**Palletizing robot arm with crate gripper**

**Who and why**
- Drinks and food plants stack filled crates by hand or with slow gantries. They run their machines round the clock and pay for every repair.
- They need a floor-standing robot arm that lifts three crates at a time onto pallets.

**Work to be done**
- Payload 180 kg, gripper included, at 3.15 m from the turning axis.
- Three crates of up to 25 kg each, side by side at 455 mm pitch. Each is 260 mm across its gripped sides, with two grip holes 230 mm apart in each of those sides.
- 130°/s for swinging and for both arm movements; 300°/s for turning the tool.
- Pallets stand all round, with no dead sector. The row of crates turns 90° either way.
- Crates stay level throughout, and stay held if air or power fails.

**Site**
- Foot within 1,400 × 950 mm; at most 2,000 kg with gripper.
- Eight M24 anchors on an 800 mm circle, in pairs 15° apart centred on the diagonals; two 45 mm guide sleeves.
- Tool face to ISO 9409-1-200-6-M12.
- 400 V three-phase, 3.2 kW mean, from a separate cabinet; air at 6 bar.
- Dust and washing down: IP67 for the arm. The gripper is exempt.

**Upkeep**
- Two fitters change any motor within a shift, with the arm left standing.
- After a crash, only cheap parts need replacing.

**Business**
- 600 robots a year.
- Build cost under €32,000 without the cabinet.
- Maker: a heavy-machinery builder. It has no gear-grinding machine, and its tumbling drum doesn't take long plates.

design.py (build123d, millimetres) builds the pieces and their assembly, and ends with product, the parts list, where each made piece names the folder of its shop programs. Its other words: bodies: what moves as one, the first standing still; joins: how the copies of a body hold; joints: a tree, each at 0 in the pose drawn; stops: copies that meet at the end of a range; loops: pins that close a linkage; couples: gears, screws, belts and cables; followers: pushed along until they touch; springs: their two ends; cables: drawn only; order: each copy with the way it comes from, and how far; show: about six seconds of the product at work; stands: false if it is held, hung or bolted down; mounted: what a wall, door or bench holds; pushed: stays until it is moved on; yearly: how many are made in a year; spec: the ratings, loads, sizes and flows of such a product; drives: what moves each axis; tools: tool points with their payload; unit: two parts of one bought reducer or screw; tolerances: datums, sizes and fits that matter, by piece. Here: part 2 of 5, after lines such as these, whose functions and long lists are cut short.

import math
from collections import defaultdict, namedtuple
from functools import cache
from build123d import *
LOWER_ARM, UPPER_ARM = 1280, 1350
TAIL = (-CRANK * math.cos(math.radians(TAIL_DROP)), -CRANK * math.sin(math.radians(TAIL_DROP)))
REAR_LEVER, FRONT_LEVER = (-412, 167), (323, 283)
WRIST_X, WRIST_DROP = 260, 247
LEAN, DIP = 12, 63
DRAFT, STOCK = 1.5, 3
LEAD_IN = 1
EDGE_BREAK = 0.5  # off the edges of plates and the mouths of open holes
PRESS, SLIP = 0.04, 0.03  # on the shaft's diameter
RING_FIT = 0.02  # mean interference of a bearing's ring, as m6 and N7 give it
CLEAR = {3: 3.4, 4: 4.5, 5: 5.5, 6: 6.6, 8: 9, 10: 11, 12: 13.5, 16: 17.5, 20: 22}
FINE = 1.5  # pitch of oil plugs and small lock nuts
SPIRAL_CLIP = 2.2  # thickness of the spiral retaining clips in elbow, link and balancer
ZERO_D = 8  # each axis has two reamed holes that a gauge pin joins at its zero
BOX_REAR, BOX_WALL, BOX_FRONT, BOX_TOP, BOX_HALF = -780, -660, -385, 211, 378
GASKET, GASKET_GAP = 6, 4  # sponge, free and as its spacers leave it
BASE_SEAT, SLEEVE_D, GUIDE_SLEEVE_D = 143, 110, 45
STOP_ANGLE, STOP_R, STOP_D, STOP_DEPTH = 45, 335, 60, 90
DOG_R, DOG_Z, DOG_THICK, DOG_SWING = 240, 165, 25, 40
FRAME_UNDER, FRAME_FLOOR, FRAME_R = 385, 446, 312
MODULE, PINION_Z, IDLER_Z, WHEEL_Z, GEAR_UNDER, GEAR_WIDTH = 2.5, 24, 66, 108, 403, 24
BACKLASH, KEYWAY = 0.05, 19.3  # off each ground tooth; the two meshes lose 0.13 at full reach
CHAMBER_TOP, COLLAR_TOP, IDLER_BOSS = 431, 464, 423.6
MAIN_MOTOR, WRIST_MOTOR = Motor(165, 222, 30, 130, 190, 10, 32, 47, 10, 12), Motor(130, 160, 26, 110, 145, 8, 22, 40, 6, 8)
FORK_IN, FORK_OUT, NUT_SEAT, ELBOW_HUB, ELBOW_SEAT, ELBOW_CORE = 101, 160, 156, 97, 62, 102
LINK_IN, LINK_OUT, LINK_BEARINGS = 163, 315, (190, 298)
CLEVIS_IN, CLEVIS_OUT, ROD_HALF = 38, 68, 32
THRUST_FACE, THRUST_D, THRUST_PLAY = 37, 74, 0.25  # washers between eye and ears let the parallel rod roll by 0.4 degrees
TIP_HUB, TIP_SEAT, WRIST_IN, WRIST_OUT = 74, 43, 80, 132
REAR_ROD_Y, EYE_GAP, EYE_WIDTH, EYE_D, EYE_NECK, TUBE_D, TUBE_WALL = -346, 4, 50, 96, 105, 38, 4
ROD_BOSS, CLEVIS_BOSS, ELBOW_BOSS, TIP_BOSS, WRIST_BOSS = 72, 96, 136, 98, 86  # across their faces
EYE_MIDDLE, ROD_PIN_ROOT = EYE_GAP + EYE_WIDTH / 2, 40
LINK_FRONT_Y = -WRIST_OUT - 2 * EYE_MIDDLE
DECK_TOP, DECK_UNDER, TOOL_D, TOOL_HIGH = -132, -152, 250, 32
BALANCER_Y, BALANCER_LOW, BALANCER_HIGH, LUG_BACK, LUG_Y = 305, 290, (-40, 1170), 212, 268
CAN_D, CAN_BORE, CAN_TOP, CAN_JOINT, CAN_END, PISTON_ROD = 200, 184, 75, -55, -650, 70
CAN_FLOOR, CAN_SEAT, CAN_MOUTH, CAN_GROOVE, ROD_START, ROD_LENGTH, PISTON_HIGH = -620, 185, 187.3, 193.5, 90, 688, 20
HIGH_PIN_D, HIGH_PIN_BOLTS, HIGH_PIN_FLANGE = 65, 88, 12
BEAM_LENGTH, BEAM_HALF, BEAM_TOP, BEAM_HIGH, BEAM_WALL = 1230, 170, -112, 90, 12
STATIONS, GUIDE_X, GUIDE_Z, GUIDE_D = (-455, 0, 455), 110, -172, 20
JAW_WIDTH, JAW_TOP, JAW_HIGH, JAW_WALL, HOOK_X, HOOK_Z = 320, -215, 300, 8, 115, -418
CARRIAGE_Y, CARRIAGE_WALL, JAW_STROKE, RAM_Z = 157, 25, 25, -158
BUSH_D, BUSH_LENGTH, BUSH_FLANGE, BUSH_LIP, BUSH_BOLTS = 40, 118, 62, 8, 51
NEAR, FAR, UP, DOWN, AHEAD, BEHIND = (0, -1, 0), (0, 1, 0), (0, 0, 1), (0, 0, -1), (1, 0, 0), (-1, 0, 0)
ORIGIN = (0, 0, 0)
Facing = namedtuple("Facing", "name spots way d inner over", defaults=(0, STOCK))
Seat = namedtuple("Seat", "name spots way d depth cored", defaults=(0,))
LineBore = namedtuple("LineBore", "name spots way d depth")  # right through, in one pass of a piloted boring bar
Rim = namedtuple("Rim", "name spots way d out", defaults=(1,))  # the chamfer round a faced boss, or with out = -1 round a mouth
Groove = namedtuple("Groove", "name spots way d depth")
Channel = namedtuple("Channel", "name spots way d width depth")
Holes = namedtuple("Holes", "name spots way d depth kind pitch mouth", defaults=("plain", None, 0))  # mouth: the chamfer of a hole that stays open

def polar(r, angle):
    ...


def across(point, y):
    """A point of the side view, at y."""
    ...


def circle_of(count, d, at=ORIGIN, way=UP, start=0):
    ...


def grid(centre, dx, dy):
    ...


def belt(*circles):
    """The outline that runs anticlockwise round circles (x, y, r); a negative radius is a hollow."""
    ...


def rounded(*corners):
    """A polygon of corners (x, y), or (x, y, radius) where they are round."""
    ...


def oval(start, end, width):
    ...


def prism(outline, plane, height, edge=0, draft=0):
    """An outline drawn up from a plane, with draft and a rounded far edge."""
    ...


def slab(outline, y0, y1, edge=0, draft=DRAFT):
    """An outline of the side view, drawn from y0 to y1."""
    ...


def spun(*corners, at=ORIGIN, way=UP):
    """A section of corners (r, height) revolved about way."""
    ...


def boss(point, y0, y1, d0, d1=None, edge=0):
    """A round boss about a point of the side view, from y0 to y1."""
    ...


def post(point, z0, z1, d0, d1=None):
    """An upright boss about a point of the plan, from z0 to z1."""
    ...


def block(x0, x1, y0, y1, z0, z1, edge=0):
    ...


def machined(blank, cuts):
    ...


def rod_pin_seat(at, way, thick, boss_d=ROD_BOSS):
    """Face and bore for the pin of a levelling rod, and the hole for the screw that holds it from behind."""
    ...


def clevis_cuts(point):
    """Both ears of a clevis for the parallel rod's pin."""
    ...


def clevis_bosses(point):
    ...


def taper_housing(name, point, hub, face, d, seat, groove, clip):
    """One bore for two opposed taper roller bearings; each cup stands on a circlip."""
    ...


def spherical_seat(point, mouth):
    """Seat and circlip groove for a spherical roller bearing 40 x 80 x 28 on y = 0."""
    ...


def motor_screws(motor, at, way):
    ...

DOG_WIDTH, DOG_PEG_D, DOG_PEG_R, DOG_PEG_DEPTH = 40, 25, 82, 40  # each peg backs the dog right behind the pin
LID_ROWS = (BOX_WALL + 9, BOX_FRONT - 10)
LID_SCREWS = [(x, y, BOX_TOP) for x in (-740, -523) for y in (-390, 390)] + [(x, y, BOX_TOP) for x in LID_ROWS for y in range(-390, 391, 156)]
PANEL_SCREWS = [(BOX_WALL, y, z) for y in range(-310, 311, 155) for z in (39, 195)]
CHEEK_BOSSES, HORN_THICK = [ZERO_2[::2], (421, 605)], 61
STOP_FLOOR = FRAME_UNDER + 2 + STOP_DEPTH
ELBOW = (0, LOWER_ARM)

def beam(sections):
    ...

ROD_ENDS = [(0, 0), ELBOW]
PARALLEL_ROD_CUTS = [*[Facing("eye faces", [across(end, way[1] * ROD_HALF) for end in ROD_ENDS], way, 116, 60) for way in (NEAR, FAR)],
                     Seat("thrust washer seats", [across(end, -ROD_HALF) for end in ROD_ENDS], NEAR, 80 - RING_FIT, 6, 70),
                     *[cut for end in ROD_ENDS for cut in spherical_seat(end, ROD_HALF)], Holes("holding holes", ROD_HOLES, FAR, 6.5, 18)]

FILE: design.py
@cache
def parallel_rod_casting():
    outline = belt((0, 0, 64), (240, 130, -200), (240, LOWER_ARM - 130, -200), (*ELBOW, 64), (-240, LOWER_ARM - 130, -200), (-240, 130, -200))
    with BuildPart() as rod:
        add(slab(outline, 0, 2 - ROD_HALF, 7, 2))
        add(slab(oval((0, 120), (0, LOWER_ARM - 120), 46), 2 - ROD_HALF, -8, 6, 8), mode=Mode.SUBTRACT)
        mirror(about=Plane.XZ)
        for end in ROD_ENDS:
            add([boss(end, way * 20, way * (ROD_HALF + STOCK), 108, 106) for way in (-1, 1)])
            add(boss(end, -50, 50, 70), mode=Mode.SUBTRACT)
    return rod.part


def make_parallel_rod():
    return machined(parallel_rod_casting(), PARALLEL_ROD_CUTS)


# ---------------------------------------------------------------- upper arm
TIP = (UPPER_ARM, 0)
UPPER_WALL = 11
# along, underside, top, half width
UPPER_ROWS = [(-470, -36, 44, 63), (-300, -26, 148, 68), (-150, -28, 228, 72), (0, -22, 262, 74), (200, 18, 252, 74), (400, 56, 228, 72),
              (650, 32, 186, 70), (900, -2, 143, 69), (1130, -33, 100, 68), (1270, -48, 72, 68), (1350, -56, 56, 68)]
WRIST_OUTLET = (1215, 22)
UPPER_WINDOWS = [((55, 180), (178, 174)), ((450, 148), (616, 122))]
UPPER_FIXINGS = [(360, 140), (360, 178), (1135, 18), (1135, 56)]
UPPER_BARS = UPPER_FIXINGS[1::2]
UPPER_ARM_CUTS = [
    *taper_housing("elbow", (0, 0), ELBOW_HUB, 156, 110, ELBOW_SEAT, 114.5, SPIRAL_CLIP),
    *taper_housing("wrist", TIP, TIP_HUB, 112, 68, TIP_SEAT, 71, 2.5),
    *[Rim(name, [across(p, way[1] * hub)], way, d) for name, p, hub, d in (("elbow hub", (0, 0), ELBOW_HUB, ELBOW_BOSS), ("wrist hub", TIP, TIP_HUB, TIP_BOSS)) for way in (NEAR, FAR)],
    *[Holes("bracket fixings", [across(p, way[1] * 76) for p in UPPER_FIXINGS], way, 10, 22, "tap", mouth=EDGE_BREAK) for way in (NEAR, FAR)],
    *clevis_cuts(TAIL),
]


@cache
def upper_arm_body(inset=0):
    sections = []
    for x, under, top, half in UPPER_ROWS:
        z0, z1, y, r = under + inset, top - inset, half - inset, 22 - inset
        sections.append((Plane.YZ.offset(x), rounded((0, z0 - 2), (y, z0, r), (y, z1, r), (0, z1 + 2), (-y, z1, r), (-y, z0, r))))
    return beam(sections)


def upper_arm_gaps():
    """The windows in both sides, the two cable holes and the tail's clevis."""
    windows = [slab(oval(a, b, 58), -130, 130, draft=0) for a, b in UPPER_WINDOWS]
    clevis = rounded((-600, -CLEVIS_IN), (-345, -CLEVIS_IN, 25), (-345, CLEVIS_IN, 25), (-600, CLEVIS_IN))
    return [*windows, prism(oval((-175, 0), (-125, 0), 72), Plane.XY.offset(-90), 110), slab(oval(*grid(WRIST_OUTLET, 44, 0), 58), 30, 130, draft=0),
            prism(clevis, Plane.XY.offset(-150), 340)]


@cache
def upper_arm_casting():
    with BuildPart() as room:
        add(upper_arm_body(UPPER_WALL))
        add(block(-325, 1285, -100, 100, -100, 300), mode=Mode.INTERSECT)
        add(boss((0, 0), -100, 100, 140), mode=Mode.SUBTRACT)
    with BuildPart() as arm:
        add(upper_arm_body())
        for way in (-1, 1):
            add(slab(belt((0, 0, 78), (150, -140, -125), (272, 62, 12), (272, 84, 12), (-20, 84, 14)), 0, way * (ELBOW_HUB - 5), 6))
            add(boss((0, 0), way * 80, way * (ELBOW_HUB + STOCK), 138, ELBOW_BOSS))
            add(boss(TIP, 0, way * (TIP_HUB - 3), 124, 120, 8))
            add(boss(TIP, way * 60, way * (TIP_HUB + STOCK), 100, TIP_BOSS))
            add(slab(belt((*TAIL, 58), (-385, -100, -66), (-350, 0, 20), (-400, 55, 25)), 0, way * (CLEVIS_OUT - 2), 5))
            for first, second in zip(UPPER_FIXINGS[::2], UPPER_FIXINGS[1::2]):
                add(slab(oval(first, second, 36), way * 64, way * 76, draft=10))
        add(room.part, mode=Mode.SUBTRACT)
        for gap in upper_arm_gaps():
            add(gap, mode=Mode.SUBTRACT)
        add(clevis_bosses(TAIL))
        add([boss((0, 0), -110, 110, ELBOW_CORE), boss(TIP, -90, 90, 60), boss(TAIL, -80, 80, 42)], mode=Mode.SUBTRACT)
    return arm.part


def make_upper_arm():
    return machined(upper_arm_casting(), UPPER_ARM_CUTS)


# ---------------------------------------------------------------- triangular link
LINK_BACK, LINK_SLOPE, LINK_NOSE, FRONT_BOSS, REAR_BOSS, LINK_BOSS = -195, 13, 49, 88, 76, 114
LINK_HOLES = [(-285, 163), (-100, 80), (100, 110), (225, 242)]  # they hold it on the machine
LINK_RECESS, LINK_CUPS = 13, (LINK_BEARINGS[0] + 21.75, LINK_BEARINGS[1] - 21.75)  # each cup stands on a circlip
LINK_CUTS = [
    Facing("hub, inner end", [(0, -LINK_IN, 0)], FAR, 146, 70),
    Seat("ring nut recess", [(0, -LINK_IN, 0)], FAR, 104, LINK_RECESS, 80),
    *rod_pin_seat(across(FRONT_LEVER, LINK_FRONT_Y), FAR, LINK_NOSE, FRONT_BOSS),
    Facing("hub, outer end", [(0, -LINK_OUT, 0)], NEAR, 124, 70),
    Rim("hub, outer end", [(0, -LINK_OUT, 0)], NEAR, LINK_BOSS + 1),
    LineBore("bearing bore", [(0, -LINK_OUT, 0)], NEAR, 90 - RING_FIT, LINK_OUT - LINK_IN - LINK_RECESS),
    *[Groove("circlip groove", [(0, 0.15 * way[1] - cup, 0)], way, 94, SPIRAL_CLIP + 0.15) for cup, way in zip(LINK_CUPS, (FAR, NEAR))],
    *rod_pin_seat(across(REAR_LEVER, REAR_ROD_Y), NEAR, HORN_THICK, REAR_BOSS),
    Holes("holding holes", [across(p, -275) for p in LINK_HOLES], NEAR, 8, 58),
]


def link_face(y):
    """The link's outer face leans in toward its top."""
    return Plane((0, y, 0), x_dir=AHEAD, z_dir=(0, *polar(1, 180 - LINK_SLOPE)))


def link_panels():
    return [belt((-330, 168, 8), (-85, 52, 10), (-95, 218, 10)), belt((85, 68, 10), (262, 258, 8), (78, 240, 10))]


def link_sweep():
    """The back runs out toward the rear lever."""
    return prism(rounded((-70, LINK_BACK), (-480, LINK_BACK), (-480, -266)), Plane.XY.offset(-40), 340)


def link_pockets():
    middle = rounded((-55, 85, 12), (52, 85, 12), (46, 240, 12), (-62, 232, 12))
    return [*[slab(panel, LINK_BACK, -300).split(link_face(-278), Keep.BOTTOM) for panel in link_panels()], slab(middle, LINK_BACK, -300).split(link_face(-284), Keep.BOTTOM),
            boss(REAR_LEVER, LINK_BACK, -285, 62, 48, 10), slab(rounded((-36, 176, 8), (18, 176, 8), (18, 222, 8), (-36, 222, 8)), -270, LINK_BACK)]


@cache
def link_casting():
    outline = belt((0, 0, 48), (*FRONT_LEVER, 28), (20, 860, -600), (*REAR_LEVER, 32))
    nose = LINK_FRONT_Y - LINK_NOSE
    with BuildPart() as link:
        add(slab(outline, LINK_BACK, -330))
        split(bisect_by=link_face(-298), keep=Keep.BOTTOM)
        fillet(link.faces().filter_by(link_face(-298))[0].edges(), 8)
        for panel in link_panels():
            add(slab(panel, -320, -200).split(link_face(-290), Keep.TOP), mode=Mode.SUBTRACT)
        add(prism(rounded((-50, 30, 6), (50, 30, 6), (62, 254, 6), (-80, 236, 6)), link_face(-297), 5, draft=40))  # raised band
        for pocket in link_pockets():
            add(pocket, mode=Mode.SUBTRACT)
        add(spun((40, STOCK - LINK_IN), (68, STOCK - LINK_IN), (70, LINK_BACK), (LINK_BOSS / 2, -LINK_OUT - STOCK), (40, -LINK_OUT - STOCK), way=FAR))
        add(boss(REAR_LEVER, LINK_BACK, REAR_ROD_Y - STOCK, 96, REAR_BOSS))
        add(spun((0, LINK_FRONT_Y + STOCK), (FRONT_BOSS / 2, LINK_FRONT_Y + STOCK), (46, LINK_BACK), (44, -250, 5), (30, -250, 3), (27, nose), (0, nose), at=across(FRONT_LEVER, 0), way=FAR))
        add([boss((0, 0), -150, -330, 80), boss(REAR_LEVER, LINK_BACK, -285, 62, 48, 10), boss(FRONT_LEVER, -260, nose, 58, 52)], mode=Mode.SUBTRACT)
        add(link_sweep(), mode=Mode.SUBTRACT)
    return link.part


def make_link():
    return machined(link_casting(), LINK_CUTS)


# ---------------------------------------------------------------- tilt housing
AXIS_4 = (WRIST_X, 0)
WRIST_PILOT, WRIST_SCREWS = 150, circle_of(12, 186, start=15)
WRIST_FILL, WRIST_DRAIN = (WRIST_X + 123, 0, -142), (WRIST_PILOT / 2, 0, -29)  # in the housing, and in the reducer's case
TOOL_ZERO, TONGUE_IN, PIN_LOCK = 22, TOOL_D / 2 + 4, (0, -106, 50)
WRIST_ZERO = (WRIST_X, TONGUE_IN + 12, TOOL_ZERO - WRIST_DROP)  # in a tongue beside the tool flange
BRACKET_SCREWS = [(x, WRIST_OUT - 6, -70) for x in (215, 275)]
TUBE_CLAMP, TUBE_PITCH = (190, -112, -183), 22
WRIST_FIXINGS = [(75, -45), (245, -45), (280, 150)]  # they hold it on the machine
TILT_HOUSING_CUTS = [
    Facing("reducer face", [(*AXIS_4, DECK_UNDER)], DOWN, 204, 90),
    Seat("reducer pilot", [(*AXIS_4, DECK_UNDER)], DOWN, 124, 8, 102),
    Holes("reducer screws", [(WRIST_X + x, y, DECK_UNDER) for x, y, _ in WRIST_SCREWS], DOWN, 8, 24, "tap"),
    Facing("motor face", [(*AXIS_4, DECK_TOP)], UP, 172, 90),
    Seat("motor pilot", [(*AXIS_4, DECK_TOP)], UP, WRIST_MOTOR.pilot, 14, 102),
    Holes("motor screws", motor_screws(WRIST_MOTOR, (*AXIS_4, DECK_TOP), UP), UP, 8, 20, "tap"),
    *[Facing("pivot boss", [(0, way[1] * WRIST_OUT, 0)], way, 96) for way in (NEAR, FAR)],
    *[Rim("pivot boss", [(0, way[1] * WRIST_OUT, 0)], way, WRIST_BOSS) for way in (NEAR, FAR)],
    Seat("cap recess", [(0, WRIST_OUT, 0)], FAR, 70, 4, 42),
    LineBore("wrist pin bore", [(0, -WRIST_OUT, 0)], NEAR, 50, 2 * WRIST_OUT - 4),
    *rod_pin_seat(across(FRONT_LEVER, -WRIST_OUT), NEAR, WRIST_OUT - WRIST_IN),
    Holes("oil filler", [WRIST_FILL], AHEAD, 10, 11, "tap", 1),
    Holes("oil way", [(WRIST_FILL[0] - 14, *WRIST_FILL[1:])], AHEAD, 5, 55),
    Holes("wrist pin lock", [PIN_LOCK], UP, 10, 26, "tap"),
    Holes("zero hole", [WRIST_ZERO], FAR, ZERO_D, WRIST_ZERO[1] - TONGUE_IN, "ream"),
    Holes("hose bracket screws", BRACKET_SCREWS, FAR, 8, 22, "tap"),
    Holes("tube clamp screw", [TUBE_CLAMP], NEAR, 6, 14, "tap"),
    *[Holes("holding holes", [across(p, way[1] * (WRIST_OUT - 6 - sunk)) for p in spots], way, 8, WRIST_OUT - WRIST_IN - sunk, mouth=EDGE_BREAK)
      for way, spots, sunk in ((NEAR, WRIST_FIXINGS[:1], 0), (NEAR, WRIST_FIXINGS[1:], 6), (FAR, WRIST_FIXINGS[:2], 0))],
]


@cache
def tilt_housing_casting():
    skin = WRIST_OUT - 6
    near = belt((0, 0, 50), (165, -120, 34), (292, -138, 16), (FRONT_LEVER[0] - 4, FRONT_LEVER[1], 46), (82, 62, -42))
    far = belt((0, 0, 50), (165, -120, 34), (292, -138, 16), (275, -60, 36))
    with BuildPart() as housing:
        add(slab(near, -WRIST_IN, -skin, 8))
        add(slab(far, WRIST_IN, skin, 8))
        add(slab(oval((88, -96), (165, -143), 20), -100, 100, draft=0))  # web between the ears
        add(spun((0, -200), (113, -200, 4), (115, -172), (120, -168), (120, DECK_TOP - 2, 5), (85.5, DECK_TOP - 2), (80.5, DECK_TOP + STOCK), (0, DECK_TOP + STOCK), at=(*AXIS_4, 0)))
        add(slab(belt((150, -40, 10), (190, -122, 12), (276, -122, 12), (315, 172, 10), (268, 190, 10)), -skin, 6 - skin, draft=30), mode=Mode.SUBTRACT)
        add(block(130, 390, -104, 104, DECK_TOP + STOCK, 190, 14), mode=Mode.SUBTRACT)  # room for the motor
        add(block(60, 200, -104, 0, 28, 150, 14), mode=Mode.SUBTRACT)
        for way in (-1, 1):
            add(boss((0, 0), way * 110, way * (WRIST_OUT + STOCK), 90, WRIST_BOSS))
        add(boss(FRONT_LEVER, -110, -WRIST_OUT - STOCK, 76, ROD_BOSS))
        add(slab(oval((WRIST_X, -140), WRIST_ZERO[::2], 32), TONGUE_IN, WRIST_ZERO[1], 3))
        add(slab(oval((WRIST_X, -140), (WRIST_X, -178), 40), 105, TONGUE_IN + 6, 3))  # the tongue's root
        add(boss(TUBE_CLAMP[::2], -60, TUBE_CLAMP[1], 30, 26))
        add(spun((0, -18), (10, -18), (10, 0, 2), (0, 0), at=WRIST_FILL, way=AHEAD))
        add(block(WRIST_X + 66, WRIST_X + 130, -110, 110, -210, -173, 4), mode=Mode.SUBTRACT)  # the skirt is open in front of the drain
        add([post(AXIS_4, -210, DECK_UNDER - STOCK, 206), boss((0, 0), -150, 150, 42)], mode=Mode.SUBTRACT)
        add(post(AXIS_4, -170, -110, 102), mode=Mode.SUBTRACT)
    return housing.part


def make_tilt_housing():
    return machined(tilt_housing_casting(), TILT_HOUSING_CUTS)


# ---------------------------------------------------------------- small castings
EYE_FACE, LABEL_BOSS, BALANCER_EYE_BOSS, NECK_D = EYE_GAP + EYE_WIDTH, 60, 96, 42
EYE_SCREWS, EYE_RING = circle_of(4, 72, (0, 0, EYE_FACE), UP, 45), 60
ROD_EYE_CUTS = [
    Facing("cover face", [(0, 0, EYE_FACE)], UP, EYE_D + 4, 30),
    Seat("bearing seat", [(0, 0, EYE_FACE)], UP, 55 - RING_FIT, 40, 40),
    Seat("seal seat", [(0, 0, EYE_FACE - 40)], UP, 47, 11, 40),
    Channel("O-ring groove", [(0, 0, EYE_FACE)], UP, EYE_RING + 1.5, 2, 1.15),
    Holes("cover screws", EYE_SCREWS, UP, 5, 10, "tap"),
    Facing("neck spigot", [(EYE_NECK, 0, EYE_MIDDLE)], AHEAD, 70, TUBE_D - 2 * TUBE_WALL - 0.4, 15),  # the tube butts on its shoulder, which sets the rod's length
    Rim("neck shoulder", [(EYE_NECK, 0, EYE_MIDDLE)], AHEAD, NECK_D),
]
BALANCER_HEAD_CUTS = spherical_seat((0, 0), 24)
BALANCER_EYE_CUTS = [Facing("eye face", [(0, 22, 0)], FAR, 100, 60), Rim("eye face", [(0, 22, 0)], FAR, BALANCER_EYE_BOSS), *spherical_seat((0, 0), 22),
                     Facing("rod seat", [(0, 0, ROD_START)], UP, 90), Holes("stud", [(0, 0, ROD_START)], UP, 20, 32, "tap")]


@cache
def rod_eye_casting():
    with BuildPart() as eye:
        add(spun((0, 30), (24, 30), (23, 60, 60), (NECK_D / 2, EYE_NECK + STOCK), (18, EYE_NECK + STOCK), (17.5, EYE_NECK + 15, 2), (0, EYE_NECK + 15), at=(0, 0, EYE_MIDDLE), way=AHEAD))
        add(spun((0, EYE_GAP), (EYE_D / 2 - 1, EYE_GAP, 4), (EYE_D / 2, EYE_MIDDLE), (EYE_D / 2 - 1, EYE_FACE + STOCK, 6), (0, EYE_FACE + STOCK)))
        add(post(ORIGIN, 0, 70, 40), mode=Mode.SUBTRACT)
    return eye.part


def make_rod_eye():
    return machined(rod_eye_casting(), ROD_EYE_CUTS)


@cache
def balancer_head_casting():
    r, lip = CAN_D / 2, CAN_BORE / 2 - 0.5
    with BuildPart() as room:
        add(spun((0, -80), (r - 16, -80), (r - 12, CAN_TOP - 12, 10), (0, CAN_TOP - 12)))
        add(boss((0, 0), -r, r, 110), mode=Mode.SUBTRACT)
    with BuildPart() as head:
        add(spun((0, CAN_JOINT - 10), (lip - 1, CAN_JOINT - 10), (lip, CAN_JOINT), (r, CAN_JOINT), (r - 2, CAN_TOP, 12), (0, CAN_TOP)))
        add(room.part, mode=Mode.SUBTRACT)
        add(spun((0, -110), (35, -110), (35, 24), (44, 24), (44, 110), (0, 110), way=FAR), mode=Mode.SUBTRACT)
    return head.part


def make_balancer_head():
    return machined(balancer_head_casting(), BALANCER_HEAD_CUTS)


@cache
def balancer_eye_casting():
    top = ROD_START + STOCK
    with BuildPart() as eye:
        add(slab(belt((0, 0, 53), (58, 62, -25), (29, top - 4, 4), (-29, top - 4, 4), (-58, 62, -25)), 0, -20, 2))
        mirror(about=Plane.XZ)
        add(boss((0, 0), 10, 22 + STOCK, 98, BALANCER_EYE_BOSS))
        add(boss((0, 0), -30, 30, 70), mode=Mode.SUBTRACT)
    return eye.part


def make_balancer_eye():
    return machined(balancer_eye_casting(), BALANCER_EYE_CUTS)


def octagon(width, bevel, radius):
    a, b = width / 2, width / 2 - bevel
    return rounded(*[(x, y, radius) for x, y in ((a, -b), (a, b), (b, a), (-b, a), (-a, b), (-a, -b), (-b, -a), (b, -a))])


def cover_screws(motor, z):
    return circle_of(4, motor.side - 6, (0, 0, z), UP, 27)


def cover_ring(motor):
    """Bore of the cover's O-ring, whose cord is 2."""
    return motor.side - 21


def cover_cuts(motor):
    return [Facing("joint face", [ORIGIN], DOWN, motor.side + 34, motor.side - 44), Facing("label face", [(0, 0, motor.cover)], UP, 70), Rim("label face", [(0, 0, motor.cover)], UP, LABEL_BOSS + 1.5),
            Channel("O-ring groove", [ORIGIN], DOWN, cover_ring(motor) + 2, 3, 1.6), Holes("screws", cover_screws(motor, 0), DOWN, CLEAR[5], motor.cover)]


@cache
def cover_casting(motor):
    with BuildPart() as cover:
        add(prism(octagon(motor.side, motor.side / 4.5, 16), Plane.XY.offset(-STOCK), motor.cover - 1 + STOCK, 3, 1.1))
        add(post(ORIGIN, 10, motor.cover + STOCK, 64, LABEL_BOSS))
        add(spun((0, -STOCK), (motor.side / 2 - 14, -STOCK), (motor.side / 2 - 16, motor.cover - 9, 6), (0, motor.cover - 9)), mode=Mode.SUBTRACT)
    return cover.part


def make_motor_cover():
    return machined(cover_casting(MAIN_MOTOR), cover_cuts(MAIN_MOTOR))


def make_wrist_motor_cover():
    return machined(cover_casting(WRIST_MOTOR), cover_cuts(WRIST_MOTOR))


# ---------------------------------------------------------------- turned pieces
# thread: d, pitch, from, to; fillets: the radius at each inside corner (r, z); groove: d, from, to
Turned = namedtuple("Turned", "outside inside thread holes fillets groove", defaults=((), None, (), {}, None))


def steps(z, *runs, edge=LEAD_IN, way=-1):
    """A shaft's outline from z through runs (diameter, end), with its outer corners chamfered."""
    points = []
    for k, (d, end) in enumerate(runs):
        first, last = (max(min(edge, (runs[j][0] - d) / 2 * way), 0) if 0 <= j < len(runs) else edge for j in (k - 1, k + 1))
        points += [(d / 2 + way * first, z), (d / 2, z + first), (d / 2, end - last), (d / 2 + way * last, end)]
        z = end
    return list(dict.fromkeys((round(r, 3), round(h, 3)) for r, h in points))


def bores(z, *runs, edge=LEAD_IN):
    return steps(z, *runs, edge=edge, way=1)


def turned(shape):
    inside = shape.inside or [(0, shape.outside[0][1])]
    closed_end = [] if inside[-1][0] else [(0, shape.outside[-1][1])]
    outside = [(*p, shape.fillets[p]) if p in shape.fillets else p for p in shape.outside]
    with BuildPart() as blank:
        add(spun(*outside, *closed_end, *inside[::-1]))
        if shape.groove:
            d, low, high = shape.groove
            add(spun((d / 2, low), (d, low), (d, high), (d / 2, high)), mode=Mode.SUBTRACT)
    return machined(blank.part, shape.holes)


def hollow(z0, z1, d):
    """A flat-bottomed bore, open at z0."""
    return [(d / 2, z0), (d / 2, z1), (0, z1)]


JOURNAL_END, JOURNAL_SPIGOT = ELBOW_SEAT - 2, 78
JOURNAL = ((60 + RING_FIT, ELBOW_SEAT + 23.75), (80 + PRESS, NUT_SEAT - 4), (75, 173))
TOOL_BOLTS, TOOL_PILOT = 200, 125  # ISO 9409-1-200-6-M12
TOOL_SCREWS = circle_of(8, 84, (0, 0, 20), DOWN)
TOOL_DOWEL = (*polar(TOOL_BOLTS / 2, 0), 0)
COLUMN_D, COLUMN_WALL, ADAPTER_WALL = 88.9, 5, 12
SPRING_PILOT = 85
GUIDE_CAP_SCREWS = circle_of(4, 36, (0, 0, 6), UP, 45)

ROD_PIN = Turned(steps(-ROD_PIN_ROOT, (30 + PRESS, 0), (35, 14), (30 + RING_FIT, 45), (25, 57)), thread=(25, FINE, 47.5, 57),
                 holes=[Holes("holding screw", [(0, 0, -ROD_PIN_ROOT)], DOWN, 10, 28, "tap")])
ROD_COVER = Turned(steps(49, (54.9, EYE_FACE), (86, 59), (54, 63)), hollow(49, 59, 48),
                   holes=[Holes("screws", [(x, y, 59) for x, y, _ in EYE_SCREWS], UP, CLEAR[5], 5, "sunk"), Holes("grease plug", [(0, 0, 63)], UP, 6, 4, "tap")])
CLEVIS_PIN = Turned(steps(-CLEVIS_OUT - 7, (88, -CLEVIS_OUT), (50 - SLIP, -14), (40 + RING_FIT, 66), (35, 80)), thread=(35, FINE, 68.5, 80),
                    holes=[Holes("screws", circle_of(3, 68, (0, 0, -CLEVIS_OUT - 7), DOWN), DOWN, CLEAR[6], 7, "sunk"), Holes("puller thread", [(0, 0, -CLEVIS_OUT - 7)], DOWN, 16, 24, "tap")])
CLEVIS_SLEEVE = Turned(steps(14, (50 - SLIP, CLEVIS_OUT + 1), edge=0.5), bores(14, (40.1, CLEVIS_OUT + 1), edge=0.5))
THRUST_WASHER = Turned(steps(ROD_HALF - 5, (80 + 1.5 * PRESS, ROD_HALF), (100, THRUST_FACE - THRUST_PLAY), edge=0.5), bores(ROD_HALF - 5, (52, THRUST_FACE - THRUST_PLAY), edge=0.5))
WRIST_PIN = Turned(steps(-WRIST_OUT - 6, (84, -WRIST_OUT), (50 + PRESS, -TIP_SEAT - 19), (40 + RING_FIT, 126), (35, 139)), thread=(35, FINE, 128.5, 139))
WRIST_SLEEVE = Turned(steps(TIP_SEAT + 19, (50 - SLIP, WRIST_OUT - 3), edge=0.5), bores(TIP_SEAT + 19, (40.1, WRIST_OUT - 3), edge=0.5))
WRIST_CAP = Turned(steps(WRIST_OUT - 3.5, (70 + 2 * PRESS, WRIST_OUT), (84, 144)), hollow(WRIST_OUT - 3.5, 141, 62))
# The link journal reaches through the hub into the far one. The tie bolt, at 400 N m, clamps them on a shim, which sets the bearings
FAR_JOURNAL = Turned(steps(JOURNAL_END, *JOURNAL), bores(JOURNAL_END, (40, JOURNAL_SPIGOT + 2), (22, 150), (34, 173)), (75, 2, 155.5, 173))
LINK_JOURNAL = Turned(steps(-JOURNAL_SPIGOT, (40 - 2 * SLIP, 1 - JOURNAL_END), (56, JOURNAL_END), *JOURNAL, (60, LINK_BEARINGS[0]), (50 + RING_FIT, LINK_BEARINGS[1] - 1)), thread=(75, 2, 155.5, 173),
                      holes=[Holes("tie bolt", [(0, 0, -JOURNAL_SPIGOT)], DOWN, 20, 36, "tap"), Holes("end screw", [(0, 0, LINK_BEARINGS[1] - 1)], UP, 12, 26, "tap")])
END_WASHER = Turned(steps(0, (62, 7)), bores(0, (13.5, 7), edge=0.5))
ELBOW_CAP = Turned(steps(NUT_SEAT + 0.5, (110.09, FORK_OUT), (120, 180)), hollow(NUT_SEAT + 0.5, 176, 102))
LINK_CAP = Turned(steps(LINK_OUT - 10, (90 + 2 * PRESS, LINK_OUT), (112, LINK_OUT + 8)), hollow(LINK_OUT - 10, LINK_OUT + 4, 82))
# The balancer's 12 kN bend the upper pin by 70 MPa; its fit and its flange's screws each hold that moment alone
HIGH_FACE, LOW_FACE, BALANCER_SEAT = FORK_OUT - BALANCER_Y, LUG_Y - BALANCER_Y, ((52, -14), (40 + RING_FIT, 11), (35, 25))
UPPER_BALANCER_PIN = Turned(steps(HIGH_FACE - 58, (HIGH_PIN_D + 2 * PRESS, HIGH_FACE), (106, HIGH_FACE + HIGH_PIN_FLANGE), (62, -50), *BALANCER_SEAT), thread=(35, FINE, 13.5, 25),
                            holes=[Holes("screws", circle_of(6, HIGH_PIN_BOLTS, (0, 0, HIGH_FACE + HIGH_PIN_FLANGE)), UP, CLEAR[8], HIGH_PIN_FLANGE)],
                            fillets={(31, HIGH_FACE + HIGH_PIN_FLANGE): 6, (26, -50): 3})
LOWER_BALANCER_PIN = Turned(steps(LOW_FACE - 45, (45 + 1.5 * PRESS, LOW_FACE), *BALANCER_SEAT), thread=(35, FINE, 13.5, 25),
                            holes=[Holes("holding screw", [(0, 0, LOW_FACE - 45)], DOWN, 10, 26, "tap")])
IDLER_PIN = Turned(steps(GEAR_UNDER - 5, (32, GEAR_UNDER), (25 + RING_FIT / 2, IDLER_BOSS - 0.5), (24 + PRESS, FRAME_FLOOR - 1), edge=0.5))
# The axis's peak torque bends the stop pin by 440 MPa, two thirds of its yield; a crash at full speed bends it for good, and it is changed
STOP_POST = Turned(steps(DOG_Z + 4, (STOP_D + 4, FRAME_UNDER - 40), (STOP_D - 2 * SLIP, STOP_FLOOR)), holes=[Holes("holding screw", [(0, 0, STOP_FLOOR)], UP, 12, 22, "tap")])
DOG_BUSH = Turned(steps(0, (24.9, DOG_THICK + 1.2), (36, DOG_THICK + 5), edge=0.5), bores(0, (16.5, DOG_THICK + 5), edge=0.5))
CABLE_SLEEVE = Turned(steps(BASE_SEAT - 8, (140, BASE_SEAT), (SLEEVE_D - 0.1, COLLAR_TOP + 4), edge=1.5), bores(BASE_SEAT - 8, (90, COLLAR_TOP + 4), edge=4),
                      holes=[Holes("screws", circle_of(4, 126, (0, 0, BASE_SEAT - 8), DOWN), DOWN, CLEAR[6], 8)])
PINION = Turned(steps(0, (MODULE * (PINION_Z + 2), GEAR_WIDTH + 2), (50, 38), edge=0.5), bores(0, (MAIN_MOTOR.shaft + 0.01, 38), edge=0.5),
                holes=[Holes("set screw", [(0, 25, 32)], FAR, 6, 10, "tap")])
IDLER_GEAR = Turned(steps(0, (MODULE * (IDLER_Z + 2), GEAR_WIDTH), edge=0.5), bores(0, (52 - RING_FIT, 20.6), (46, GEAR_WIDTH), edge=0.5))

CENTRE_WHEEL = Turned(steps(0, (MODULE * (WHEEL_Z + 2), GEAR_WIDTH), edge=0.5), bores(0, (130, 12), (240, GEAR_WIDTH)), holes=[Holes("screws", circle_of(6, 152, (0, 0, 12)), UP, CLEAR[8], 12)])
TOOL_FLANGE = Turned(steps(0, (TOOL_D, TOOL_HIGH), edge=2), bores(0, (TOOL_PILOT, 8), (104, 20), (50, TOOL_HIGH)),
                     holes=[Holes("reducer screws", TOOL_SCREWS, DOWN, CLEAR[10], 12), Holes("tool screws", circle_of(6, TOOL_BOLTS, ORIGIN, DOWN, 30), DOWN, 12, 21, "tap"),
                            Holes("tool dowel", [TOOL_DOWEL], DOWN, 12, 14, "dowel"), Holes("zero hole", [(0, TOOL_D / 2, TOOL_ZERO)], FAR, ZERO_D, 5, "dowel")])
# Precision tube EN 10305-1; the guide strip has 0.8 of play in it. The cover's seat is turned, and a wider mouth lets the cover's O-ring pass the clip's groove
BALANCER_CAN = Turned([(CAN_D / 2 - LEAD_IN, CAN_END), (CAN_D / 2, CAN_END + LEAD_IN), (CAN_D / 2, CAN_JOINT)],
                      [(CAN_MOUTH / 2 + LEAD_IN, CAN_END), (CAN_MOUTH / 2, CAN_END + LEAD_IN),
                       (CAN_MOUTH / 2, CAN_FLOOR - 20.4), (CAN_GROOVE / 2, CAN_FLOOR - 20.4), (CAN_GROOVE / 2, CAN_FLOOR - 18), (CAN_MOUTH / 2, CAN_FLOOR - 18),
                       (CAN_MOUTH / 2, CAN_FLOOR - 17), (CAN_SEAT / 2, CAN_FLOOR - 13), (CAN_SEAT / 2, CAN_FLOOR), (CAN_BORE / 2, CAN_FLOOR + 2), (CAN_BORE / 2, CAN_JOINT)])
BALANCER_COVER = Turned(steps(-18, (CAN_SEAT - 0.2, 0), (SPRING_PILOT, 52)), bores(-18, (80, -11), (72, -8), (75, 52)), groove=(CAN_SEAT - 4.8, -10, -6),
                        holes=[Holes("grease nipple", [(0, -71.5, -18)], DOWN, 6, 18, "tap"), Holes("vent plug", [(0, 56, -18)], DOWN, 12, 18, "tap", FINE)])
# Air passes the piston between the outer and the middle spring, at 0.01 bar at full speed. The groove takes the guide strip
BALANCER_PISTON = Turned(steps(-15, (SPRING_PILOT, 0), (CAN_BORE - 2, PISTON_HIGH)), bores(-15, (PISTON_ROD + 0.1, 0), (CLEAR[20], PISTON_HIGH)),
                         groove=(CAN_BORE - 3.8, 5, 14.7), holes=[Holes("air holes", circle_of(12, 143, (0, 0, PISTON_HIGH)), UP, 12, PISTON_HIGH)])
ADAPTER_FLANGE = Turned(steps(-ADAPTER_WALL, (240, 0), (TOOL_PILOT - 0.05, 6)), bores(-ADAPTER_WALL, (60, 6)),
                        holes=[Holes("screws", circle_of(6, TOOL_BOLTS, ORIGIN, UP, 30), UP, CLEAR[12], ADAPTER_WALL), Holes("dowel", [TOOL_DOWEL], UP, 12.2, 8, "dowel")])
GUIDE_CAP = Turned(steps(0, (50, 6), edge=0.5), [(6, 0), (6, 6)], holes=[Holes("screws", GUIDE_CAP_SCREWS, UP, CLEAR[5], 6)])


def make_rod_pin():
    return turned(ROD_PIN)


def make_rod_cover():
    return turned(ROD_COVER)


def make_clevis_pin():
    return turned(CLEVIS_PIN)


def make_clevis_sleeve():
    return turned(CLEVIS_SLEEVE)


def make_thrust_washer():
    return turned(THRUST_WASHER)


def make_wrist_pin():
    return turned(WRIST_PIN)


def make_wrist_sleeve():
    return turned(WRIST_SLEEVE)


def make_wrist_cap():
    return turned(WRIST_CAP)


def make_far_journal():
    return turned(FAR_JOURNAL)


def make_link_journal():
    return turned(LINK_JOURNAL)


def make_end_washer():
    return turned(END_WASHER)


def make_elbow_cap():
    return turned(ELBOW_CAP)


def make_link_cap():
    return turned(LINK_CAP)


def make_upper_balancer_pin():
    return turned(UPPER_BALANCER_PIN)


def make_lower_balancer_pin():
    return turned(LOWER_BALANCER_PIN)


def make_idler_pin():
    return turned(IDLER_PIN)


def make_stop_pin():
    return turned(STOP_POST)


def make_dog_bush():
    return turned(DOG_BUSH)


def make_cable_sleeve():
    return turned(CABLE_SLEEVE)


def make_tool_flange():
    return turned(TOOL_FLANGE)


def make_balancer_can():
    return turned(BALANCER_CAN)


def make_balancer_cover():
    return turned(BALANCER_COVER)


def make_balancer_piston():
    return turned(BALANCER_PISTON)


def make_adapter_flange():
    return turned(ADAPTER_FLANGE)


def make_guide_cap():
    return turned(GUIDE_CAP)


def gear(blank, teeth):
    """Involute teeth of 20 degrees."""
    pitch_r, pressure = MODULE * teeth / 2, math.radians(20)
    base_r, root_r = pitch_r * math.cos(pressure), pitch_r - 1.25 * MODULE
    start_r = max(base_r, root_r)

    def half_gap(r):
        roll = math.acos(min(base_r / r, 1))
        return math.degrees(math.pi / 2 / teeth + BACKLASH / 2 / pitch_r + math.tan(roll) - roll - math.tan(pressure) + pressure)

    radii = [start_r + (pitch_r + 1.2 * MODULE - start_r) * k / 5 for k in range(6)]
    flanks = [[polar(r, 180 / teeth + way * half_gap(r)) for r in ([root_r] if root_r < start_r else []) + radii] for way in (-1, 1)]
    with BuildSketch() as gap:
        with BuildLine():
            for flank in flanks:
                Spline(*flank)
            for end in (0, -1):
                Line(flanks[0][end], flanks[1][end])
        make_face()
    with BuildPart() as wheel:
        add(turned(blank))
        with BuildSketch(Plane.XY.offset(-1)):
            with PolarLocations(0, teeth):
                add(gap.sketch)
        extrude(amount=GEAR_WIDTH + 4, mode=Mode.SUBTRACT)
    return wheel.part


def make_pinion():
    with BuildPart() as pinion:
        add(gear(PINION, PINION_Z))
        add(block(0, KEYWAY, -MAIN_MOTOR.key / 2, MAIN_MOTOR.key / 2, -1, 40), mode=Mode.SUBTRACT)  # keyway DIN 6885, 10 x 8
    return pinion.part


def make_idler_gear():
    return gear(IDLER_GEAR, IDLER_Z)


def make_centre_wheel():
    return gear(CENTRE_WHEEL, WHEEL_Z)


# ---------------------------------------------------------------- bar, tube and springs
REAR_TUBE_VENT, FRONT_TUBE_VENT = (Holes("weld vent", [(0, way[1] * TUBE_D / 2, z)], way, 3, TUBE_WALL + 1) for way, z in ((FAR, EYE_NECK + 25), (NEAR, UPPER_ARM - EYE_NECK - 25)))
PISTON_ROD_HOLES = [Holes("eye stud", [ORIGIN], DOWN, 20, 36, "tap"), Holes("piston screw", [(0, 0, ROD_LENGTH)], UP, 20, 36, "tap")]
GUIDE_LENGTH, COLUMN_LENGTH = 2 * BEAM_HALF - 0.5, -BEAM_TOP - 2 * ADAPTER_WALL
BALANCER_SPAN = Vector(across(BALANCER_HIGH, 0)).rotate(Axis.Y, LEAN) - Vector(0, 0, BALANCER_LOW)
SPRING_FITTED, SPRING_FREE = ROD_START + ROD_LENGTH - BALANCER_SPAN.length - CAN_FLOOR, 530
OUTER_SPRING, MIDDLE_SPRING, INNER_SPRING = (180, 17, 9), (140, 13, 12), (109, 10, 16)  # outside, wire, active coils
SPRINGS = ["Outer spring", "Middle spring", "Inner spring"]


def ring(d0, d1, z0, z1):
    return spun((d0 / 2, z0), (d1 / 2, z0), (d1 / 2, z1), (d0 / 2, z1))


def make_rear_rod_tube():
    return machined(ring(TUBE_D - 2 * TUBE_WALL, TUBE_D, EYE_NECK, LOWER_ARM - EYE_NECK), [REAR_TUBE_VENT])


def make_front_rod_tube():
    return machined(ring(TUBE_D - 2 * TUBE_WALL, TUBE_D, EYE_NECK, UPPER_ARM - EYE_NECK), [FRONT_TUBE_VENT])


def make_piston_rod():
    return machined(post(ORIGIN, 0, ROD_LENGTH, PISTON_ROD), PISTON_ROD_HOLES)


def make_guide_rod():
    return post(ORIGIN, 0, GUIDE_LENGTH, GUIDE_D)


def make_adapter_column():
    return ring(COLUMN_D - 2 * COLUMN_WALL, COLUMN_D, 0, COLUMN_LENGTH)


def make_outer_spring():
    return ring(OUTER_SPRING[0] - 2 * OUTER_SPRING[1], OUTER_SPRING[0], 0, SPRING_FITTED)


def make_middle_spring():
    return ring(MIDDLE_SPRING[0] - 2 * MIDDLE_SPRING[1], MIDDLE_SPRING[0], 0, SPRING_FITTED)


def make_inner_spring():
    return ring(INNER_SPRING[0] - 2 * INNER_SPRING[1], INNER_SPRING[0], 0, SPRING_FITTED)


# ---------------------------------------------------------------- plates
Flat = namedtuple("Flat", "corners thickness pierced holes window edge", defaults=((), (), (), 0))  # pierced: (x, y, d), cut with the outline; edge: the outline's chamfer, on both faces


def oblong(x0, x1, y0, y1, *radius):
    return [(x0, y0, *radius), (x1, y0, *radius), (x1, y1, *radius), (x0, y1, *radius)]


def flat(shape):
    with BuildPart() as plate:
        with BuildSketch():
            add(rounded(*shape.corners))
            if shape.window:
                add(rounded(*shape.window), mode=Mode.SUBTRACT)
            for x, y, d in shape.pierced:
                with Locations((x, y)):
                    Circle(d / 2, mode=Mode.SUBTRACT)
        extrude(amount=shape.thickness)
        if shape.edge:
            chamfer([edge for face in plate.faces().filter_by(Plane.XY) for edge in face.outer_wire().edges()], shape.edge)
    return machined(plate.part, shape.holes)


# On the connector plate, seen from behind: across, height
POWER_SOCKET, SIGNAL_SOCKETS, AIR_INLET, EARTH_STUD = (220, 92), [(110, 88), (55, 88)], (-5, 85), (-55, 85)
POWER_CUTOUT, POWER_SCREWS = (112, 35), (130, 32)  # heavy-duty connector, size 24B
BUTTONS = [(-110 - 45 * k, 80) for k in range(4)]
RESOLVER_UNIT, BATTERY, BRAKE_BOARD = (150, 155), (-20, 155), (-180, 145)
RESOLVER_PORTS, UNIT_INLETS = [(-24 * k, 0) for k in range(4)], [(64, 0), (32, 0)]
BOARD_SIZE, BOARD_HOLES = (150, 64), grid((0, 0), 140, 54)
BOARD_PLUGS, BOARD_ROW, BOARD_SUPPLY = (24, -2, -28, -54), 20, (54, -20)  # one row of plugs for the brakes, and one of a smaller series for the buttons
INNER_HALF, DECK_MIDDLE = BEAM_HALF - BEAM_WALL, BEAM_TOP - BEAM_WALL / 2
RAIL_SCREWS = [station + x for station in STATIONS for x in (-GUIDE_X, 0, GUIDE_X)]
GUIDES = [(station + x, GUIDE_Z) for station in STATIONS for x in (-GUIDE_X, GUIDE_X)]
CROSS_PLATES, CROSS_SCREWS = (-609, -228, 228, 609), (-138, -156)
RAM_SIDE, RAM_LENGTH, RAM_HOLES, RAM_PORTS = 65.5, 64 + JAW_STROKE, grid((0, 0), 46.5, 46.5), (-8, -78)  # ISO 21287, with an end lock
RAM_BORE, RAM_ROD, RAM_SENSOR, SENSOR_LEAD = 50, 16, (RAM_SIDE / 2, 0, -52), 16
MOUNT_WIDTH, MOUNT_THICK, MOUNT_SCREWS, TUBE_HOLE = 100, 20, (-38, 38), (88, 82)
TUBE_HOLES, TUBE_HOLE_D = [(station + TUBE_HOLE[0], way * TUBE_HOLE[1]) for station in STATIONS for way in (-1, 1)], 30
BEAM_CORNER, GUIDE_PLAY = 1.5, 0.08
MOUNT_HALF, RAM_FRONT = BEAM_TOP - BEAM_WALL - RAM_Z, MOUNT_THICK / 2 + RAM_LENGTH
VALVES, REGULATOR, JUNCTION_BOX = (322, 0), (500, 36), (570, 0)
VALVE_X, VALVE_OUTLETS = range(-65, 66, 26), (16, 34)
GAUGE_PORT, PRESSURE_INPUT, JAW_INPUTS = (0, -27, 70), (-40, -40, 78), [(x, 55, 65) for x in (0, -22, 22)]  # on the regulator and the junction box
DECK_FIXINGS = [*grid(VALVES, 150, 0), *grid(REGULATOR, 0, 36), *grid(JUNCTION_BOX, 0, 80)]
FOOT_SCREWS = grid((0, 0), 104, 104)
JAW_SCREWS, HOOK_SCREWS = grid((0, -255), 200, 0), grid((0, 0), 44, 0)
HOSE_CLAMP = (375, 195)

BOX_LID = Flat(oblong(BOX_REAR, BOX_FRONT + 2, -404, 404, 8), 3, [(x, y, 7) for x, y, _ in LID_SCREWS], edge=EDGE_BREAK)
LID_GASKET_SIDE = [(BOX_FRONT + 2, 404, 8), (BOX_REAR, 404, 8), (BOX_REAR, BOX_HALF, 2), (BOX_WALL - 3, BOX_HALF, 8)]
LID_GASKET = Flat(LID_GASKET_SIDE + [(x, -y, r) for x, y, r in LID_GASKET_SIDE[::-1]], GASKET, [(x, y, 10.5) for x, y, _ in LID_SCREWS],
                  window=oblong(LID_ROWS[0] + 12, LID_ROWS[1] - 12, -BOX_HALF, BOX_HALF, 8))
PLATE_GASKET = Flat(oblong(-325, 325, 26, 208, 6), GASKET, [(y, z, 10.5) for _, y, z in PANEL_SCREWS], window=oblong(-295, 295, 52, 182, 12))
CONNECTOR_PLATE = Flat(oblong(-325, 325, 26, 208, 6), 3, [
    *[(y, z, 7) for _, y, z in PANEL_SCREWS], *[(*p, CLEAR[4]) for p in grid(POWER_SOCKET, *POWER_SCREWS)], *[(*p, 25.4) for p in SIGNAL_SOCKETS], (*AIR_INLET, 25.4), (*EARTH_STUD, 9),
    *[(*p, 16.3) for p in BUTTONS], *[(*p, 5.5) for p in grid(RESOLVER_UNIT, 160, 0) + grid(BATTERY, 70, 0)], *[(BRAKE_BOARD[0] + x, BRAKE_BOARD[1] + y, 3.4) for x, y in BOARD_HOLES]],
    window=oblong(*[middle + way * size / 2 for middle, size in zip(POWER_SOCKET, POWER_CUTOUT) for way in (-1, 1)], 2), edge=EDGE_BREAK)
HOSE_BRACKET = Flat([(195, -90, 8), (330, -90, 30), (420, 100, 60), (420, 245, 8), (330, 245, 8), (330, 90, 60), (275, -45, 20), (195, -45, 8)], 6,
                    [*[(x, z, 9) for x, _, z in BRACKET_SCREWS], *[(*p, 6.6) for p in grid(HOSE_CLAMP, 0, 60)]], edge=EDGE_BREAK)
STOP_DOG = Flat(oblong(-24, 120, -DOG_WIDTH / 2, DOG_WIDTH / 2, 18), DOG_THICK, holes=[Holes("pivot", [(0, 0, DOG_THICK)], UP, 25, DOG_THICK, "ream")])
ADAPTER_FOOT = Flat(oblong(-67, 67, -67, 67, 10), ADAPTER_WALL, [(0, 0, 40)], [Holes("deck screws", [(*p, ADAPTER_WALL) for p in FOOT_SCREWS], UP, 12, ADAPTER_WALL, "tap")])
GRIPPER_DECK = Flat(oblong(-BEAM_LENGTH / 2, BEAM_LENGTH / 2, -INNER_HALF, INNER_HALF, BEAM_CORNER), BEAM_WALL, [*[(*p, 13.5) for p in FOOT_SCREWS], *[(*p, TUBE_HOLE_D) for p in TUBE_HOLES]], [
    Holes("cylinder mount screws", [(station + x, 0, BEAM_WALL) for station in STATIONS for x in MOUNT_SCREWS], UP, CLEAR[8], BEAM_WALL, "sunk"),
    Holes("valve screws", [(*p, BEAM_WALL) for p in DECK_FIXINGS], UP, CLEAR[6], BEAM_WALL),
    *[Holes("rail screws", [(x, way[1] * INNER_HALF, BEAM_WALL / 2) for x in RAIL_SCREWS], way, 6, 15, "tap") for way in (NEAR, FAR)],
    *[Rim("tube holes", [(*p, z) for p in TUBE_HOLES], way, TUBE_HOLE_D, -1) for z, way in ((0, DOWN), (BEAM_WALL, UP))]], edge=EDGE_BREAK)
GRIPPER_RAIL = Flat(oblong(-BEAM_LENGTH / 2, BEAM_LENGTH / 2, BEAM_TOP - BEAM_HIGH, BEAM_TOP, BEAM_CORNER), BEAM_WALL, edge=EDGE_BREAK, holes=[
    Holes("screws", [*[(x, DECK_MIDDLE, BEAM_WALL) for x in RAIL_SCREWS], *[(x, z, BEAM_WALL) for x in CROSS_PLATES for z in CROSS_SCREWS]], UP, CLEAR[6], BEAM_WALL),
    Seat("guide rod bores", [(*p, 0) for p in GUIDES], DOWN, GUIDE_D + GUIDE_PLAY, BEAM_WALL + 0.5),
    Holes("cap screws", [(p[0] + x, p[1] + y, BEAM_WALL) for p in GUIDES for x, y, _ in GUIDE_CAP_SCREWS], UP, 5, BEAM_WALL, "tap")])
CROSS_PLATE = Flat(oblong(-INNER_HALF, INNER_HALF, BEAM_TOP - BEAM_HIGH, BEAM_TOP - BEAM_WALL, BEAM_CORNER), BEAM_WALL, edge=EDGE_BREAK,
                   holes=[Holes("rail screws", [(way[0] * INNER_HALF, z, BEAM_WALL / 2) for z in CROSS_SCREWS], way, 6, 15, "tap") for way in (AHEAD, BEHIND)])
JAW = Flat(oblong(-JAW_WIDTH / 2, JAW_WIDTH / 2, JAW_TOP - JAW_HIGH, JAW_TOP, 20), JAW_WALL, edge=EDGE_BREAK, holes=[
    Holes("carriage screws", [(*p, JAW_WALL) for p in JAW_SCREWS], UP, CLEAR[8], JAW_WALL, "sunk"),
    Holes("hook screws", [(way * HOOK_X + x, HOOK_Z, JAW_WALL) for way in (-1, 1) for x, _ in HOOK_SCREWS], UP, CLEAR[8], JAW_WALL)])
BUSH_SCREWS = circle_of(4, BUSH_BOLTS, start=45)
CARRIAGE = Flat(oblong(-145, 145, -275, -135), CARRIAGE_WALL, holes=[
    Seat("flange recesses", [(way * GUIDE_X, GUIDE_Z, CARRIAGE_WALL) for way in (-1, 1)], UP, BUSH_FLANGE + 1, BUSH_LIP),
    Seat("bush bores", [(way * GUIDE_X, GUIDE_Z, CARRIAGE_WALL - BUSH_LIP) for way in (-1, 1)], UP, BUSH_D, CARRIAGE_WALL - BUSH_LIP + 0.5),
    Holes("bush screws", [(way * GUIDE_X + x, GUIDE_Z + y, CARRIAGE_WALL - BUSH_LIP) for way in (-1, 1) for x, y, _ in BUSH_SCREWS], UP, 5, CARRIAGE_WALL - BUSH_LIP, "tap"),
    Seat("ram screw recess", [(0, RAM_Z, CARRIAGE_WALL)], UP, 22, 10),
    Holes("ram screw", [(0, RAM_Z, CARRIAGE_WALL - 10)], UP, CLEAR[10], CARRIAGE_WALL - 10),
    Holes("jaw screws", [(*p, CARRIAGE_WALL) for p in JAW_SCREWS], UP, 8, CARRIAGE_WALL, "tap")])
# The open hooks pass a crate 260 wide by 7 a side. The shut jaws lock 2 clear of it, so each hook stays 16 in its grip hole at least
HOOK_SECTION, HOOK_LENGTH = [(-12, 0), (12, 0), (12, 20), (-6, 20), (-12, 14)], 68
HOOK_HOLES = [Holes("jaw screws", [(*p, 0) for p in HOOK_SCREWS], DOWN, 8, 20, "tap")]
# Two cylinders stand back to back on each mount, each screwed on one diagonal
MOUNT_HOLES = [*[Holes("cylinder screws", [(x, way[1] * MOUNT_THICK / 2, z) for x, z in RAM_HOLES if x * z * way[1] < 0], way, 6, MOUNT_THICK, "tap") for way in (NEAR, FAR)],
               Holes("deck screws", [(x, 0, MOUNT_HALF) for x in MOUNT_SCREWS], UP, 8, 14, "tap")]


def make_box_lid():
    return flat(BOX_LID)


def make_connector_plate():
    return flat(CONNECTOR_PLATE)


def make_hose_bracket():
    return flat(HOSE_BRACKET)


def make_stop_dog():
    return flat(STOP_DOG)


def make_adapter_foot():
    return flat(ADAPTER_FOOT)


def make_gripper_deck():
    return flat(GRIPPER_DECK)


def make_gripper_rail():
    return flat(GRIPPER_RAIL)


def make_cross_plate():
    return flat(CROSS_PLATE)


def make_jaw():
    return flat(JAW)


def make_carriage():
    return flat(CARRIAGE)


def make_lid_gasket():
    return flat(LID_GASKET)


def make_plate_gasket():
    return flat(PLATE_GASKET)


def make_brake_release_board():
    half_x, half_y = (size / 2 for size in BOARD_SIZE)
    return flat(Flat(oblong(-half_x, half_x, -half_y, half_y), 1.6, [(*p, 3.2) for p in BOARD_HOLES]))


def make_cylinder_mount():
    return machined(block(-MOUNT_WIDTH / 2, MOUNT_WIDTH / 2, -MOUNT_THICK / 2, MOUNT_THICK / 2, -MOUNT_HALF, MOUNT_HALF), MOUNT_HOLES)


def make_jaw_hook():
    return machined(prism(rounded(*HOOK_SECTION), Plane.YZ.offset(-HOOK_LENGTH / 2), HOOK_LENGTH), HOOK_HOLES)


# ---------------------------------------------------------------- bought parts
CAP_HEAD = {3: (5.5, 2.5), 4: (7, 3), 5: (8.5, 4), 6: (10, 5), 8: (13, 6), 10: (16, 8), 12: (18, 10), 16: (24, 14), 20: (30, 17)}  # ISO 4762: head, key
Taper = namedtuple("Taper", "bore outside width cone cup race grams")
TAPERS = {"32006": Taper(30, 55, 17, 17, 13, 22, (56, 114)), "32008": Taper(40, 68, 19, 19, 14.5, 28.2, (89, 181)),
          "30210": Taper(50, 90, 21.75, 20, 17, 36.7, (178, 362)), "30212": Taper(60, 110, 23.75, 22, 19, 45.4, (290, 590))}


def hexagon(flats, z0, z1):
    with BuildPart() as bar:
        with BuildSketch(Plane.XY.offset(z0)):
            RegularPolygon(flats / 2, 6, major_radius=False)
        extrude(amount=z1 - z0)
    return bar.part


def joined(*solids, less=()):
    with BuildPart() as whole:
        for solid in solids:
            add(solid)
        for solid in less:
            add(solid, mode=Mode.SUBTRACT)
    return whole.part


def make_cap_screw(d, length):
    head, key = CAP_HEAD[d]
    return joined(spun((0, -length), (d / 2 - 0.5, -length), (d / 2, 0.5 - length), (d / 2, 0), (head / 2, 0), (head / 2, 0.9 * d), (head / 2 - 0.1 * d, d), (0, d)), less=[hexagon(key, 0.45 * d, d)])


def make_sunk_screw(d, length):
    return joined(spun((0, -length), (d / 2 - 0.5, -length), (d / 2, 0.5 - length), (d / 2, -0.62 * d), (1.12 * d, 0), (0, 0)), less=[hexagon(round(0.62 * d), -0.44 * d, 0)])


def make_oil_plug():
    return joined(spun((0, -13), (10, -13), (10, 0), (13, 0), (13, 5), (0, 5)), less=[hexagon(10, -3, 5)])


def make_drain_coupling():
    return joined(hexagon(27, 0, 9), spun((0, -13), (10, -13), (10, 16), (15, 16), (15, 40, 3), (0, 40)))


def make_headless(d, length):
    """A set screw or a taper plug."""
    return joined(post(ORIGIN, -length, 0, d), less=[hexagon(d / 2, -0.4 * d, 0)])


def make_grease_nipple():
    return joined(hexagon(7, 0, 3), spun((0, -5.5), (3, -5.5), (3, 3), (2.2, 6), (3.25, 7.5), (3.25, 8.5), (2, 10.5), (0, 10.5)))


def make_guide_bush():
    return joined(spun((GUIDE_D / 2 + 0.02, 0), (BUSH_FLANGE / 2, 0), (BUSH_FLANGE / 2, -BUSH_LIP), (BUSH_D / 2 - SLIP, -BUSH_LIP), (BUSH_D / 2 - SLIP, -BUSH_LENGTH, 1), (GUIDE_D / 2 + 0.02, -BUSH_LENGTH)),
                  less=[[post(p, -BUSH_LIP, 0, CLEAR[5]) for p in BUSH_SCREWS], [post(p, -5, 0, 9) for p in BUSH_SCREWS]])


def make_motor_plug(thread, lead):
    return spun((lead / 2, -9), (thread / 2, -9), (thread / 2, 0), (thread / 2 + 2, 0), (thread / 2 + 2, 10), (thread / 2, 10), (lead / 2 + 1.5, 22), (lead / 2, 22))


def make_lock_nut(d, outside, high):
    with BuildPart() as nut:
        add(ring(d, outside, 0, high))
        with PolarLocations(outside / 2, 4):
            Box(4, 6, 3 * high, mode=Mode.SUBTRACT)
    return nut.part


def make_hex_nut(d, flats, high):
    return joined(hexagon(flats, 0, high), less=[post(ORIGIN, 0, high, d)])


def make_circlip(inside, outside, high):
    return joined(ring(inside, outside, 0, high), less=[block(0, outside, -6, 6, 0, high)])


def make_o_ring(bore, cord):
    with BuildPart() as seal:
        Torus((bore + cord) / 2, cord / 2)
    return seal.part


def make_lip_seal(bore, outside, wide):
    a, b = bore / 2, outside / 2
    return spun((a + 1, 0), (b, 0), (b, wide), (b - 1.5, wide), (b - 1.5, 2), (a + 2.5, 2), (a + 2, wide - 1), (a, wide - 1), (a, wide - 3))


def make_taper_cup(size):
    t = TAPERS[size]
    return spun((t.race, 0), (t.outside / 2, 0, 1), (t.outside / 2, t.cup), (t.race + t.cup / 4, t.cup))


def make_taper_cone(size):
    """The inner ring, with its rollers and cage as one ring."""
    t = TAPERS[size]
    low, rib = t.width - t.cone, t.bore / 2 + 3.5
    return spun((t.bore / 2, low, 0.6), (rib, low), (rib, low + 2), (t.race - 0.04 + (low + 2) / 4, low + 2), (t.race - 0.04 + (t.width - 3) / 4, t.width - 3),
                (t.race - 1, t.width - 2), (t.race - 1, t.width), (t.bore / 2, t.width, 1))


def make_ball_ring(bore, outside, wide, outer):
    middle, wall = (bore + outside) / 4, (outside - bore) / 7
    with BuildPart() as race:
        a, b = (outside / 2 - wall, outside / 2) if outer else (bore / 2 + wall, bore / 2)
        add(spun((a, 0), (b, 0, 1), (b, wide, 1), (a, wide)))
        with Locations((0, 0, wide / 2)):
            Torus(middle, wall + 0.04 * outer, mode=Mode.SUBTRACT if outer else Mode.ADD)
    return race.part


def make_spherical_ring(outer):
    with BuildPart() as race:
        add(spun((30, -14), (40, -14, 1), (40, 14, 1), (30, 14)) if outer else spun((20, -14, 1), (26, -14), (26, -12), (36, -12), (36, 12), (26, 12), (26, 14), (20, 14, 1)))
        Sphere(35.04 if outer else 35, mode=Mode.SUBTRACT if outer else Mode.INTERSECT)
    return race.part


SOCKET_THREADS = (23, 12, 12)  # circular connectors M23 and M12


def motor_bearing(motor):
    return (35, 72, 17) if motor == MAIN_MOTOR else (25, 52, 15)


def air_gap(motor):
    return 96 if motor == MAIN_MOTOR else 68


def motor_sockets(motor):
    """Where the power, resolver and brake leads plug in."""
    return [(x, -motor.side / 2 - 14, motor.length - 19) for x in (0, -30, 30)]
